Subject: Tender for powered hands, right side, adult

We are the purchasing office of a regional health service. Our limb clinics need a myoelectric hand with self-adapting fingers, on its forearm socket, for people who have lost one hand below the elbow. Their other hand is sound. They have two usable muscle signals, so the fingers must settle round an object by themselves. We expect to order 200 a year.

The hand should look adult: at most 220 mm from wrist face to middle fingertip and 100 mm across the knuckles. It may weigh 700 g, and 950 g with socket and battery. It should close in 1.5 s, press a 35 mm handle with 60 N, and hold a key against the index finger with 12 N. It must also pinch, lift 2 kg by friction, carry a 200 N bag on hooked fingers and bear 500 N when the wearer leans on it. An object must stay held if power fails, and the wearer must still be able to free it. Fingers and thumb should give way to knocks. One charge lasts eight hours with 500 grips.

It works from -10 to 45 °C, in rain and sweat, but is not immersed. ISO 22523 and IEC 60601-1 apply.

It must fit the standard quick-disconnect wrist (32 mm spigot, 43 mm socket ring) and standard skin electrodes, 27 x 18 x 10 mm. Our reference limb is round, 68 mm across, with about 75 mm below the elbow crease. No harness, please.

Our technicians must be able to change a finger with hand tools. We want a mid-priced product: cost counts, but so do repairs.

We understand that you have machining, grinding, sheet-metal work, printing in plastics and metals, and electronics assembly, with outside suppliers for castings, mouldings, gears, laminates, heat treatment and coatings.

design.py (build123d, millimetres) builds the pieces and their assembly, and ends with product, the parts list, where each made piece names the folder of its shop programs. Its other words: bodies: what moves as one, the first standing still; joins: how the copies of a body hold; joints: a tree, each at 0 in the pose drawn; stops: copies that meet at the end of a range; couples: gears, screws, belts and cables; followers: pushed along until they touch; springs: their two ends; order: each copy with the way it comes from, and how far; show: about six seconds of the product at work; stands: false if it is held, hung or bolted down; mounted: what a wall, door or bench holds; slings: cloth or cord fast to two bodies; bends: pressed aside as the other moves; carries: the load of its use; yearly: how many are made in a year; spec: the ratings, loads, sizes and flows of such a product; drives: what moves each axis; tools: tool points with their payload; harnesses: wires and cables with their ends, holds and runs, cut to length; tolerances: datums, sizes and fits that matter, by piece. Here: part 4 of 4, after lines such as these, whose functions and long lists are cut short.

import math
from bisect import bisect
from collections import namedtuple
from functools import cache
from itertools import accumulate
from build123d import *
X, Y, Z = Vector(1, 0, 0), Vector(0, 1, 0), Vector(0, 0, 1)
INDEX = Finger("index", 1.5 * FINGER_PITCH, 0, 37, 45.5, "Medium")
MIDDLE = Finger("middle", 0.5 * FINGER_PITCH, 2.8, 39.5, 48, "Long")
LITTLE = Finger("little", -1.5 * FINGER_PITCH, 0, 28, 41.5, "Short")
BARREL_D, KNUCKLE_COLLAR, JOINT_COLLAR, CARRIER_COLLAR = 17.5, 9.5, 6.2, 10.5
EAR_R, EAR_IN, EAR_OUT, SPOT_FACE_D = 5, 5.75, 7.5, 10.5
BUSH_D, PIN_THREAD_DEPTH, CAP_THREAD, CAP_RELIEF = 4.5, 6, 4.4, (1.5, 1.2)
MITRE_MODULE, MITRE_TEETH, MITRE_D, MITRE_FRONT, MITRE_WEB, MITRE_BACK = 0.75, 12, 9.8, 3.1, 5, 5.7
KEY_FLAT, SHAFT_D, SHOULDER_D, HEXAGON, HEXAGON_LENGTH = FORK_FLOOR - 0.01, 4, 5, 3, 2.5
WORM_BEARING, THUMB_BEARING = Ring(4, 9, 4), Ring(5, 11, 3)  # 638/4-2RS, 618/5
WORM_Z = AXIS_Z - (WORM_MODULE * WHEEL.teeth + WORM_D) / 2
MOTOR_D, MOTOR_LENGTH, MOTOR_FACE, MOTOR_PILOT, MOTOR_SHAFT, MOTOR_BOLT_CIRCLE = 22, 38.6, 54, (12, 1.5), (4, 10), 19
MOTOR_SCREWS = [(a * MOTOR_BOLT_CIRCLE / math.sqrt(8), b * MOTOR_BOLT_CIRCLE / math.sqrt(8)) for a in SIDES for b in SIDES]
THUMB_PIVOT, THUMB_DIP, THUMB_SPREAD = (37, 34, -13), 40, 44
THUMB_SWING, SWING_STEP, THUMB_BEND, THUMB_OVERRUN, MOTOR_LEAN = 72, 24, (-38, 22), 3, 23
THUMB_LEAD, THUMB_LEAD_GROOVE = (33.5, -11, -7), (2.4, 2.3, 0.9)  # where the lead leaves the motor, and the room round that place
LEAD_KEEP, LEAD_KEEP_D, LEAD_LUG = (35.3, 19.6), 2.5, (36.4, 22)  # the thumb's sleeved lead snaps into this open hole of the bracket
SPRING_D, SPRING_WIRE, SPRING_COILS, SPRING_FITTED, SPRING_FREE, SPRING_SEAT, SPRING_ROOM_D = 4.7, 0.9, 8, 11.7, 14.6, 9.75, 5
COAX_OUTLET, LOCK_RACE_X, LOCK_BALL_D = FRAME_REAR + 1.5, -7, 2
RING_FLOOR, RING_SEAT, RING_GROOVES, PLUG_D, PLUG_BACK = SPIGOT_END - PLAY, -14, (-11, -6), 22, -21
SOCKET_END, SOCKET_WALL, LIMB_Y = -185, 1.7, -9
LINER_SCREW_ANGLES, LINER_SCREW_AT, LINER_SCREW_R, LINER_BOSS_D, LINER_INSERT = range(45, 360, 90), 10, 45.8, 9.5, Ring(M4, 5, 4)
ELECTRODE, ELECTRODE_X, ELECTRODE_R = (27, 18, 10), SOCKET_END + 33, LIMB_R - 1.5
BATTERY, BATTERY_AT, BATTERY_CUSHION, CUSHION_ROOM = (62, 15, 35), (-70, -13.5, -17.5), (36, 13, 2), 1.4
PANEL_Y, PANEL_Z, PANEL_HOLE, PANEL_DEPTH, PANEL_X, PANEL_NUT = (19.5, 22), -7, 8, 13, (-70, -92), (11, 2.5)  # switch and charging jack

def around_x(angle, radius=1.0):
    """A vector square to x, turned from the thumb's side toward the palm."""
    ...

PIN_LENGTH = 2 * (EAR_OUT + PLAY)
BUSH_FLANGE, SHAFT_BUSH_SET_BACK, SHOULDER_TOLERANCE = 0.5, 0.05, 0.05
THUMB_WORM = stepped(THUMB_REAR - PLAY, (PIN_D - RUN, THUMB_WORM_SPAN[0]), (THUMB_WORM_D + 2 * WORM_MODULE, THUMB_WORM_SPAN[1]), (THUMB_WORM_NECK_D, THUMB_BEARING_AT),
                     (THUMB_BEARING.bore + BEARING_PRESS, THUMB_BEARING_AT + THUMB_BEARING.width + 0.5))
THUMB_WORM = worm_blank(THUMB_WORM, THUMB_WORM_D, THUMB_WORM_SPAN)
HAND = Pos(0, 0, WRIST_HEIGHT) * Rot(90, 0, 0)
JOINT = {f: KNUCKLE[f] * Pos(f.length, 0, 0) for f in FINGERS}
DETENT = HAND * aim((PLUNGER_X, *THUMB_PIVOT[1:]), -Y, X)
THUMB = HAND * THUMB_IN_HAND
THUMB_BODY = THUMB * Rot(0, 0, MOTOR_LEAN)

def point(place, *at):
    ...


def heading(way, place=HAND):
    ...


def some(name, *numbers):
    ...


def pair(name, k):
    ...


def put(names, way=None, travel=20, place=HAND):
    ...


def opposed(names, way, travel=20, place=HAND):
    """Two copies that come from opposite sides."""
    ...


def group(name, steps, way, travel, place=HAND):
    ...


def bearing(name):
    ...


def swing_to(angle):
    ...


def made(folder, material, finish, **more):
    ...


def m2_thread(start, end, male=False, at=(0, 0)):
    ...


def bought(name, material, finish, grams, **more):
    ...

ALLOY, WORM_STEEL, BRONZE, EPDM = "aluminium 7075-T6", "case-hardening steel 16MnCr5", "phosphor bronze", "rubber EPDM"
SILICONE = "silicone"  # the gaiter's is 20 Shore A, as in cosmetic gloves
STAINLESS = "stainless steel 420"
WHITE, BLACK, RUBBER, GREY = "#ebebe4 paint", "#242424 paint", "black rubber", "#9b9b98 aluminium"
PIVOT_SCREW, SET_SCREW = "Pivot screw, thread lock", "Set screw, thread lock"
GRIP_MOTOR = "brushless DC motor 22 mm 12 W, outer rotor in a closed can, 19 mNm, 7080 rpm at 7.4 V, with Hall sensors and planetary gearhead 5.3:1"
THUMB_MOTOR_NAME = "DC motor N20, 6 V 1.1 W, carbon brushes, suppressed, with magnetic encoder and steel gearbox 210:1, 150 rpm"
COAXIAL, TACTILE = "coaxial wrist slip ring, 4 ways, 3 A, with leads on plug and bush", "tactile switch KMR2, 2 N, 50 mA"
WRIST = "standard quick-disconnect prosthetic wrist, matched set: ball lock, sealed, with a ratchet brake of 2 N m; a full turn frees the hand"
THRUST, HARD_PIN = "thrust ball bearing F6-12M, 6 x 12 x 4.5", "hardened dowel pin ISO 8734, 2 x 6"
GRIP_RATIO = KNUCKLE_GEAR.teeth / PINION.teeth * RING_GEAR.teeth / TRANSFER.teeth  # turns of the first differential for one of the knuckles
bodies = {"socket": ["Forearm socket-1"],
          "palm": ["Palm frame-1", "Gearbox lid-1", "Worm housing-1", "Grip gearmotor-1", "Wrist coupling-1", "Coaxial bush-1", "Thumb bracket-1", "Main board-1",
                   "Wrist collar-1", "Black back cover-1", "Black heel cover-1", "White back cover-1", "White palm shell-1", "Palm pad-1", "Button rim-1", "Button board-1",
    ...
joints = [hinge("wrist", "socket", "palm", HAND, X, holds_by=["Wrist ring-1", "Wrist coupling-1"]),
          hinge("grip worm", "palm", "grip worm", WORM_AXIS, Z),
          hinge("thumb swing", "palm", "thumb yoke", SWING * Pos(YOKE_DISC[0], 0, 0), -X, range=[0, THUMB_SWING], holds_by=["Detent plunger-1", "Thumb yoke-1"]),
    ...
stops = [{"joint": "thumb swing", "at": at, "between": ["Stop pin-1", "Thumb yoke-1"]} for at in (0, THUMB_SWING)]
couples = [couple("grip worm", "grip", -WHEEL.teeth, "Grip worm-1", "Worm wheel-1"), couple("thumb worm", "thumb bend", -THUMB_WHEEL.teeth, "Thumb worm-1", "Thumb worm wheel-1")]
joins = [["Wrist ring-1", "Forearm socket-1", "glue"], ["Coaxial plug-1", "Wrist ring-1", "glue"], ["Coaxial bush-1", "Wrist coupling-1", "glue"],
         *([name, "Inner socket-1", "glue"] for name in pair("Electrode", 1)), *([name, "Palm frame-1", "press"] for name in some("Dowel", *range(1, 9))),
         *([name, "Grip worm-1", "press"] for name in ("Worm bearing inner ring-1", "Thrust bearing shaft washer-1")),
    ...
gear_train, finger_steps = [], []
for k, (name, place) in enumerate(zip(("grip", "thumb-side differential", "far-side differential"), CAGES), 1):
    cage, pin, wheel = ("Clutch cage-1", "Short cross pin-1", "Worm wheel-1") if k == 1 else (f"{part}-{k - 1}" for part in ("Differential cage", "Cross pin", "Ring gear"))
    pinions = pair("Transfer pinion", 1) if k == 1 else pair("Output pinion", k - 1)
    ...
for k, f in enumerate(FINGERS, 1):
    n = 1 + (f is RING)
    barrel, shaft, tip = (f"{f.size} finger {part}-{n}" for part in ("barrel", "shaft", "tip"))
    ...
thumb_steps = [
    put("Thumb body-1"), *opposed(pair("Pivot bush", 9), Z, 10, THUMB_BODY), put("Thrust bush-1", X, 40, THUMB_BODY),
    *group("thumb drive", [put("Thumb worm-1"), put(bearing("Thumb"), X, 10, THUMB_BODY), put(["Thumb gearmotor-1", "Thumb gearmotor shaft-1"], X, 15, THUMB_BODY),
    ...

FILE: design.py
hand_steps = [
    put("Palm frame-1"), put(pair("Dowel", 1), -X), put(pair("Dowel", 2), Z), put(some("Dowel", 5, 6, 7, 8), -Z), *group("gear train", gear_train, Z, 30),
    put("Gearbox lid-1", Z), put(some("Lid screw, thread lock", *range(1, 8)), Z), *finger_steps,
    *group("grip drive", [put("Worm housing-1"),
                          *group("motor with worm", [put("Grip worm-1"), put(bearing("Worm"), X), put(["Thrust bearing shaft washer-1", "Thrust bearing seat washer-1"], -X),
                                                     put(["Grip gearmotor-1", "Grip gearmotor shaft-1"], -X), put(f"{SET_SCREW}-1", -Z)], -X, 35),
                          put(some("Motor screw, thread lock", 1, 2, 3, 4), X, 35)], -Z, 30),
    put(some("Housing screw, thread lock", 1, 2, 3, 4), -Z), *group("thumb", thumb_steps, -Z, 40), put(pair("Bracket screw, thread lock", 1), -Z), put("Wrist collar-1", -X),
    *group("coupling", [put("Wrist coupling-1"), put("Coaxial bush-1", X)], -X, 15), put(some("Coupling screw, thread lock", 1, 2, 3, 4), -X, 30),
    put("Main board-1", Z), put(some("Board screw", 1, 2, 3), Z),
    *group("back", [put("Black back cover-1"), put("Button rim-1", Z), put("Button lens-1", -Z, 45),
                    *group("switch board", [put("Button board-1"), put(["Button switch-1", "Button switch plunger-1"], Z), put(pair("Button cushion", 1), Z)], -Z, 45),
                    put(pair("Button board screw", 1), -Z, 45)], Z, 45),
    put("Black heel cover-1", -Z, 50), put(pair("Post screw", 1), -Z, 35), put("White back cover-1", Z, 30), put(pair("Cover screw", 1), Z),
    put("White palm shell-1", -Z, 30), put(some("Palm screw", 1, 2, 3), -Z), put("Palm pad-1", -Z), put("Release plug-1", X), put("Thumb gaiter-1", X, 100, THUMB)]


def terminal(on, by, at, out, row, pitch, place=HAND, **more):
    return {"on": on, "by": by, "at": point(place, *at), "out": heading(out, place), "row": heading(row, place), "pitch": pitch, **more}


def connector(ref, board="Main board-1"):
    return {"board": board, "ref": ref}


def through(*spots):
    return [point(HAND, *at) for at in spots]


def wires(first, second, size, *cores):
    """Pin to like pin; each core is a net, a colour and its amps."""
    return [[net, f"{first}.{n}", f"{second}.{n}", f"{size} {colour} PTFE", amps] for n, (net, colour, amps) in enumerate(cores, 1)]


def socket_lead(name, unit, ref, length, way, size, *cores):
    return {"name": name, "after": "@battery" if name == "Battery" else "@liner", "ends": {"unit": unit, "plug": connector(ref, "Power board-1")}, "runs": [["unit", length, *through(*way), "plug"]],
            "wires": wires("unit", "plug", size, *cores)}


# The wiring
LOGIC_SUPPLY = [("+3V3", "red", 0.02), ("GND", "black", 0.02)]
WRIST_CORES = [("EMG_OPEN", "white", 0.01), ("EMG_CLOSE", "grey", 0.01), ("GND", "black", 2), ("VBAT", "red", 2)]
PANEL_BACK = PANEL_Y[1] - PANEL_DEPTH
harnesses = [
    {"name": "Grip motor", "after": "Board screw-1",
     "ends": {"phases": terminal("Grip gearmotor-1", "lead", (38.5, -MOTOR_D / 2 - 0.4, WORM_Z - 3.5), -Y, X, 1), "bridge": connector("J2")},
     "runs": [{"via": ["phases", 45, *through((39, -22, -13), (41, -30, -3), (41.4, -27, 7)), "bridge"], "cover": "twisted"}],
     "wires": wires("phases", "bridge", "AWG24", ("PHASE_A", "brown", 1.6), ("PHASE_B", "orange", 1.6), ("PHASE_C", "yellow", 1.6))},
    {"name": "Grip sensors", "after": "Board screw-1",
     "ends": {"halls": terminal("Grip gearmotor-1", "lead", (33.5, -MOTOR_D / 2 - 0.4, WORM_Z - 3.5), -Y, X, 0.7), "inputs": connector("J3")},
     "runs": [["halls", 36, *through((33, -21, -12), (32, -27, -3), (31.1, -25.5, 5.5)), "inputs"]],
     "wires": wires("halls", "inputs", "AWG32", *LOGIC_SUPPLY, ("HALL_A", "green", 0.01), ("HALL_B", "blue", 0.01), ("HALL_C", "grey", 0.01))},
    # The thumb's lead is sleeved, and held on both sides of its two joints; it crosses them in one loop beside the pivot, inside the gaiter.
    {"name": "Thumb", "after": "Board screw-1",
     "ends": {"motor": terminal("Thumb gearmotor-1", "lead", THUMB_LEAD, -X, Y, 0.65, THUMB_BODY), "bridge": connector("J4")},
     "holds": {"thumb": {"tie": "Thumb body-1", "at": point(THUMB_BODY, 13, -9.5, -EAR_OUT - 1.4), "along": heading(Vector(-1, 0.3, 0).normalized(), THUMB_BODY)},
               "bracket": {"by": "Thumb bracket-1", "at": point(HAND, *LEAD_KEEP, THUMB_PIVOT[2]), "along": heading(Z)}},
     "runs": [["motor", 21, "thumb"],
              {"via": ["thumb", 38, point(THUMB_BODY, 4, -4, -10.5), *through((32.5, 24, -21.5)), "bracket", 47, *through((32, 21.5, -3), (37, 30, 1.5), (47, 35, 6.5)), "bridge"],
               "cover": "sleeve"}],
     "wires": wires("motor", "bridge", "AWG32", ("THUMB_1", "orange", 0.3), ("THUMB_2", "brown", 0.3), *LOGIC_SUPPLY[::-1], ("ENC_A", "green", 0.01), ("ENC_B", "blue", 0.01))},
    {"name": "Wrist", "after": "Board screw-1",
     "ends": {"bush": terminal("Coaxial bush-1", "lead", (COAX_OUTLET, 0, 1), X, Y, 1.4), "inlet": {**connector("J1"), "fitted_in_place": True}},
     "runs": [["bush", 14, "inlet"]],
     "wires": wires("bush", "inlet", "AWG24", *WRIST_CORES)},
    {"name": "Button", "after": "Board screw-1",
     "ends": {"main": connector("J5"), "button": connector("J1", "Button board-1")},
     "runs": [["main", 80, *through((51.3, -28, 3), (51.3, -30, -6), (52, -37, -2), (52, -33, 10), (53, -20, 14), (53, -9, 13.4)), "button"]],
     "wires": wires("main", "button", "AWG32", *LOGIC_SUPPLY, ("BUTTON", "white", 0.01), ("LAMP", "blue", 0.01))},
    # Every unit in the socket comes with its lead and plugs into the power board, through the hatch.
    socket_lead("Battery", terminal("Battery-1", "lead", (BATTERY[0] / 2, 0, 13), X, Z, 1.5, HAND * Pos(BATTERY_AT)), "J1", 60, [(-33, -9, -5), (-40, -1, -7), (-50, 0.7, -4)],
                "AWG24", ("PACK", "red", 2), ("PACK_MINUS", "black", 2)),
    socket_lead("Slip ring", terminal("Coaxial plug-1", "lead", (PLUG_BACK, 5, -3), -X, Y, 1.4), "J2", 45, [(-35, 8, -7), (-49, 12, -5)], "AWG24", *WRIST_CORES),
    socket_lead("Switch", terminal("Power switch-1", "lead", (PANEL_X[0], PANEL_BACK, PANEL_Z), -Y, X, 3), "J3", 35, [(-66, 2, -7), (-61, 5, -5), (-61, 11, -2)],
                "AWG24", ("RUN", "red", 2), ("VBAT", "orange", 2)),
    socket_lead("Jack", terminal("Charging jack-1", "lead", (PANEL_X[1], PANEL_BACK, PANEL_Z), -Y, X, 3), "J4", 25, [(-91, 1, -5)], "AWG26", ("JACK", "red", 0.25), ("CHARGER_GND", "black", 0.25)),
    *(socket_lead(f"Electrode {n}", terminal(f"Electrode-{n}", "lead", (ELECTRODE_X + ELECTRODE[0] / 2, LIMB_Y + s * (ELECTRODE_R + 7), 0), X, Z, 0.8), f"J{4 + n}", length, way,
                  "AWG28", ("ELECTRODES", "red", 0.01), ("GND", "black", 0.01), (signal, "white", 0.01))
      for n, s, signal, length, way in ((1, 1, "EMG_OPEN", 85, [(-113, 22, 2), (-95, 12, 2), (-86, 14, -1)]), (2, -1, "EMG_CLOSE", 120, [(-114, -39, -6), (-105, -15, -17), (-95, -2, -14), (-78, 5, -8)])))]

product = {
    "name": "Bionic prosthetic hand with self-adapting fingers, on its forearm socket",
    "yearly": 200,
    "pieces": {
        "Forearm socket": made("forearm_socket", "PA12", "#161616 paint"),
        "Battery hatch": made("battery_hatch", "PA12", "#161616 paint"),
        "Battery cushion": made("battery_cushion", "foam", "black foam"),
        "Inner socket": made("inner_socket", "PA12", "black plastic"),
        "Detent spring": made("detent_spring", "spring steel", "steel"),
        "Detent plunger": made("detent_plunger", STAINLESS, "stainless steel"),
        "Palm frame": made("palm_frame", ALLOY, GREY),
        "Gearbox lid": made("gearbox_lid", ALLOY, GREY),
        "Worm housing": made("worm_housing", ALLOY, GREY),
        "Differential cage": made("differential_cage", ALLOY, GREY),
        "Clutch cage": made("clutch_cage", ALLOY, GREY),
        "Worm wheel": made("worm_wheel", BRONZE, "bronze"),
        "Ring gear": made("ring_gear", STAINLESS, "stainless steel"),
        "Cross pin": made("cross_pin", STAINLESS, "stainless steel"),
        "Side bevel gear": made("drive_mitre", STAINLESS, "stainless steel"),
        "Shaft bevel gear": made("drive_mitre", STAINLESS, "stainless steel"),
        "Planet bevel gear": made("planet_mitre", STAINLESS, "stainless steel"),
        "Joint bevel gear": made("joint_mitre", STAINLESS, "stainless steel"),
        "Transfer pinion": made("transfer_pinion", STAINLESS, "stainless steel"),
        "Output pinion": made("output_pinion", STAINLESS, "stainless steel"),
        "Grip worm": made("finger_worm", STAINLESS, "stainless steel"),
        "Knuckle base": made("knuckle_base", ALLOY, GREY),
        "Long knuckle base": made("long_knuckle_base", ALLOY, GREY),
        "Knuckle wiper": made("knuckle_wiper", EPDM, "dark grey rubber"),
        "Idler gear": made("idler", STAINLESS, "stainless steel"),
        "Large idler gear": made("large_idler", STAINLESS, "stainless steel"),
        "Knuckle gear": made("knuckle_gear", STAINLESS, "stainless steel"),
        **{f"{size} finger {part}": made(f"{size.lower()}_finger_{part}", material, finish) for size in ("Short", "Medium", "Long")
           for part, material, finish in (("barrel", ALLOY, GREY), ("shaft", STAINLESS, "stainless steel"), ("sleeve", "PA12", WHITE), ("tip", "PA12", WHITE))},
        "Shaft bush": made("shaft_bush", BRONZE, "bronze"),
        "Gearbox bush": made("gearbox_bush", BRONZE, "bronze"),
        "Pivot bush": made("pivot_bush", BRONZE, "bronze"),
        "Thrust bush": made("thrust_bush", BRONZE, "bronze"),
        "Pivot pin": made("pivot_pin", STAINLESS, "stainless steel", threads=[m2_thread(-PIN_LENGTH, PIN_THREAD_DEPTH - PIN_LENGTH)]),
        PIVOT_SCREW: made("pivot_cap", STAINLESS, "stainless steel", threads=[m2_thread(-CAP_RELIEF[1], -CAP_THREAD, True)]),
        "Finger tip carrier": made("finger_tip_carrier", ALLOY, GREY),
        "Finger pad": made("finger_pad", EPDM, RUBBER),
        "Thumb bracket": made("thumb_bracket", ALLOY, GREY),
        "Thumb yoke": made("thumb_yoke", STAINLESS, "stainless steel"),
        "Thumb worm wheel": made("thumb_wheel", BRONZE, "bronze"),
        "Thumb wheel hub": made("thumb_hub", ALLOY, GREY),
        "Thumb body": made("thumb_body", ALLOY, GREY),
        "Thumb worm": made("thumb_worm", WORM_STEEL, "steel", threads=[m2_thread(THUMB_WORM[0][1], THUMB_WORM[0][1] + PIN_THREAD_DEPTH)]),
        "Thumb core": made("thumb_core", "PA12", WHITE),
        "Thumb pad": made("thumb_pad", EPDM, RUBBER),
        "Thumb gaiter": made("thumb_gaiter", SILICONE, RUBBER),
        "Wrist collar": made("wrist_collar", "PA12", WHITE),
        "Black back cover": made("black_back_cover", "PA12", BLACK),
        "Black heel cover": made("black_heel_cover", "PA12", BLACK),
        "White back cover": made("white_back_cover", "PA12", WHITE),
        "White palm shell": made("white_palm_shell", "PA12", WHITE),
        "Palm pad": made("palm_pad", EPDM, RUBBER),
        "Button rim": made("button_rim", ALLOY, WHITE),
        "Button lens": made("button_lens", "acrylic", "#080830 plastic"),
        "Button cushion": made("button_cushion", "foam", "black foam"),
        "Main board": made("main_board", "FR4", "green"),
        "Power board": made("power_board", "FR4", "green"),
        "Button board": made("button_board", "FR4", "green"),
        "Grip gearmotor": bought(GRIP_MOTOR, "steel", "blackened steel", 62, threads=[m2_thread(0, -4, at=at) for at in MOTOR_SCREWS]),
        "Grip gearmotor shaft": bought(GRIP_MOTOR, "steel", "steel", 1.5),
        "Thumb gearmotor": bought(THUMB_MOTOR_NAME, "steel", "steel", 10.5),
        "Thumb gearmotor shaft": bought(THUMB_MOTOR_NAME, "steel", "steel", 0.8),
        **{f"{name} bearing {ring} ring": bought(f"{kind}, {size.bore} x {size.outside} x {size.width}", material, "steel", grams * share)
           for name, kind, size, material, grams in (("Worm", "sealed stainless ball bearing 638/4-2RS", WORM_BEARING, STAINLESS, 1), ("Thumb", "ball bearing 618/5", THUMB_BEARING, "steel", 1.2))
           for ring, share in (("inner", 0.4), ("outer", 0.6))},
        "Thrust bearing seat washer": bought(THRUST, "steel", "steel", 0.8),
        "Thrust bearing shaft washer": bought(THRUST, "steel", "steel", 1.4),
        "Idler bush": bought("PTFE-lined plain bush 3 x 4.5 x 3", "steel", "bronze", 0.2),
        "Disc spring": bought("disc spring DIN 2093 C 8, 8 x 4.2 x 0.2, pressed from 0.45 to 0.3", "spring steel", "blackened steel", 0.06, flexible=True),
        "Tolerance ring": bought("tolerance ring 13.5 x 15 x 4, a sprung clip of waved 0.1 strip that slips at 0.6 N m", "stainless spring steel 301", "stainless steel", 0.2, flexible=True),
        "Thumb tolerance ring": bought("torque-limiting tolerance ring 8.5 x 10 x 5, a sprung clip of waved 0.2 strip that slips at 3 N m", "stainless spring steel 301", "stainless steel", 0.25, flexible=True),
        "Wrist coupling": bought(WRIST, "stainless steel 303", "polished stainless steel", 50),
        "Wrist ring": bought(WRIST, ALLOY, GREY, 30),
        "Coaxial plug": bought(COAXIAL, "PA6", "black plastic", 5),
        "Coaxial bush": bought(COAXIAL, "PA6", "black plastic", 2),
        "Button switch": bought(TACTILE, "steel", "steel", 0.05),
        "Button switch plunger": bought(TACTILE, "PA6", "black plastic", 0.01),
        "Battery": bought("lithium-polymer battery 2S 7.4 V 1.1 Ah in a hard case 62 x 35 x 15, with a lead; its own protection board has the balancer and reads the thermistor", "ABS", "#2a4f9a plastic", 56),
        "Electrode": bought("myoelectric skin electrode 27 x 18 x 10, 5 to 19 V, 90 to 450 Hz", "ABS", "grey plastic", 4.4),
        "Power switch": bought("latching push switch M8, sealed, with leads, 24 V 3 A, the wearer's stop button", "brass", "black plastic", 4,
                               threads=[{"male": True, "d": PANEL_HOLE, "pitch": 1, "from": [0, 0, 0], "to": [0, 0, -8]}]),
        "Charging jack": bought("panel DC jack 5.5 x 2.1, M8, sealed, with leads, 24 V 2 A", "PA6", "black plastic", 2,
                                threads=[{"male": True, "d": PANEL_HOLE, "pitch": 1, "from": [0, 0, 0], "to": [0, 0, -8]}]),
        "Panel nut": bought("panel nut M8 x 1, 11 across flats, as sold with switch and jack", "brass", "nickel", 1.2,
                            threads=[{"male": False, "d": PANEL_HOLE, "pitch": 1, "from": [0, 0, 0], "to": [0, 0, PANEL_NUT[1]]}]),
        "Yoke clip": bought("crescent retaining clip H 7, for a groove of 5.8 x 0.85", "spring steel", "blackened steel", 0.15, flexible=True),
        "Release plug": bought("silicone blanking plug for a 3 mm hole", SILICONE, "white rubber", 0.07),
        "Stop pin": bought(HARD_PIN, "steel", "steel", 0.15),
        **{name: {"bought": standard, "finish": "stainless steel"} for name, standard in {
            "Cover screw": "ISO10642 M3x6", "Socket screw": "ISO7380 M4x6", "Sleeve screw": "TAPPING 1.6x7", "Tip screw, thread lock": "ISO4762 M1.6x6"}.items()},
        **{name: {"bought": standard} for name, standard in {
            "Power board screw": "TAPPING 2.2x6.5", "Socket insert": "INSERT M4x4", "Hatch screw": "TAPPING 2.2x6.5", "Post screw": "TAPPING 2.2x19",
            "Button board screw": "TAPPING 1.6x4", SET_SCREW: "ISO4026 M2x2.5",
            "Coupling screw, thread lock": "ISO4762 M3x10", "Lid screw, thread lock": "ISO4762 M2x8", "Housing screw, thread lock": "ISO4762 M2x8", "Bracket screw, thread lock": "ISO4762 M3x14", "Board screw": "ISO4762 M2x6",
            "Palm screw": "ISO4762 M2x8", "Motor screw, thread lock": "ISO4762 M2x6", "Base screw, thread lock": "ISO10642 M2x8",
            "Core screw, thread lock": "ISO10642 M2x5", "Dowel": "ISO2338 2x6", "Idler pin": "ISO2338 3x10",
            "Short cross pin": "ISO2338 3x14"}.items()}},
    # A finger shaft's shoulders space its bevel gears, and so set its end play between the bushes.
    "tolerances": {f"{f.size} finger shaft": {"features": [{"at": [0, (HEXAGON + SHAFT_D) / 4, z], "place": SHOULDER_TOLERANCE} for z in (MITRE_BACK, f.length - MITRE_BACK)]}
                   for f in (LITTLE, INDEX, MIDDLE)},
    "bodies": bodies,
    "joins": joins,
    "joints": joints,
    "stops": stops,
    "couples": couples,
    "followers": [{"joint": "switch", "between": ["Button switch plunger-1", "Button lens-1"], "toward": -1},
                  {"joint": "detent", "between": ["Detent plunger-1", "Thumb yoke-1"], "toward": -1}],
    "springs": [{"copy": "Detent spring-1", "from": ["palm", point(DETENT, 0, 0, SPRING_SEAT + SPRING_FITTED)], "to": ["detent", point(DETENT, 0, 0, SPRING_SEAT)]}],
    "slings": [["Thumb gaiter-1", "palm", "thumb"]],
    "bends": [[name, "Button lens-1"] for name in pair("Button cushion", 1)],
    # Grip: 19 mN m, 48 at the 4.8 A limit, x 5.3 x 30 at 0.9 and 0.36 efficiency. It closes in 1 s. Each knuckle gets 1.8 N m less a third for spur gears and bushes,
    # and on levers of 60 to 71 the fingers press a 35 mm handle with 75 N. A pinch builds its force once the free fingers have closed on their stops, as in any hand with one finger motor.
    # Thumb: 65 mN m at the gearbox, 200 at the 1.1 A limit, x 22 at 0.33. It adds 17 N at its tip. The gaiter takes 0.07 N m of it at the widest spread, 0.17 with the full swing too.
    "drives": [{"joint": "grip", "by": ["Grip gearmotor-1", "Grip gearmotor shaft-1"], "rated": 0.95, "peak": 2.4, "speed": 265, "brake": True},
               {"joint": "thumb bend", "by": ["Thumb gearmotor-1", "Thumb gearmotor shaft-1"], "rated": 0.47, "peak": 1.4, "speed": 40, "brake": True}],
    # Rails. PACK: the 2S battery, 7.4 V, 2 A (4 A for the 0.3 s of a stall), to the power board's 3 A fuse. VBAT: behind that, relay K1 and the power switch, which is
    # the wearer's stop; through the slip ring to the main board's J1. ELECTRODES: VBAT behind a 50 mA fuse. VM: VBAT behind the hand's own fuse. +3V3: from U1, 0.25 A.
    # JACK: 12 V, 0.25 A from a medical adapter, to the charger (8.4 V, 0.2 A) and K1, which parts both poles of hand and electrodes from the battery while it is plugged in.
    # Grip motor: U2 (5 A peak, sensed to 5.6 A), J2, harness Grip motor; its Hall sensors: J3, Grip sensors. Thumb motor and encoder: U3 (limited to 1.1 A), J4, Thumb.
    # Button and lamps: J5, Button. Electrodes: two analogue inputs of A1, by Electrode 1 and 2, Slip ring and Wrist.
    "harnesses": harnesses,
    "tools": [{"on": "Long finger barrel-1", "at": point(JOINT[MIDDLE], -EAR_R, 0, -BARREL_D / 2), "payload_kg": 2}],
    "order": [
        put("Forearm socket-1"), *group("wrist ring", [put("Wrist ring-1"), put("Coaxial plug-1", -X, 30)], X, 30),
        {"put": ["Power board-1"], "path": [heading(way) for way in (-Z * 8, -Y * 10, -Z * 50)]}, put(pair("Power board screw", 1), -Z, 50),
        put(["Power switch-1", "Charging jack-1"], Y), put(pair("Panel nut", 1), -Y, 14),
        *group("liner", [put("Inner socket-1"), *(put(f"Socket insert-{n}", around_x(angle)) for n, angle in enumerate(LINER_SCREW_ANGLES, 1)), *opposed(pair("Electrode", 1), Y)], -X, 100),
        *(put(f"Socket screw-{n}", around_x(angle)) for n, angle in enumerate(LINER_SCREW_ANGLES, 1)),
        *group("battery", [put("Battery-1"), *opposed(pair("Battery cushion", 1), Z)], -Z, 60),
        put("Battery hatch-1", -Z, 45), put(pair("Hatch screw", 1), -Z), *group("hand", hand_steps, X, 25)],
    "show": [{"move": {"thumb bend": -28, "wrist": 90}, "seconds": 0.9}, swing_to(2 * SWING_STEP),
             {"move": {"grip": 58 * GRIP_RATIO, "thumb bend": 3}, "seconds": 0.9}, {"move": {"grip": 0, "thumb bend": -28}, "seconds": 0.8}, swing_to(SWING_STEP),
             {"move": {"grip": 80 * GRIP_RATIO}, "seconds": 1}, {"move": {"thumb bend": 6}, "seconds": 0.8},
             {"move": {"grip": 0, "thumb bend": 0, "wrist": 0}, "seconds": 1.1}, swing_to(0)],
    # The wearer may lean on the hand with 500 N. A straight finger's tip bears 30 N on its stops; pushed from behind, it folds away at 4 N. The thumb gives way at 36 N.
    "spec": {"grams": 725, "volts": 7.4, "celsius": [-10, 45], "loads": [{"on": "Palm frame-1", "newtons": 500, "way": heading(-X)}]},
    "carries": [{"on": [*pair("Medium finger barrel", 1), "Long finger barrel-1", "Short finger barrel-1"], "newtons": 200, "way": heading(X)}],
    "stands": False,
    "mounted": ["Inner socket-1"]}  # worn on the limb
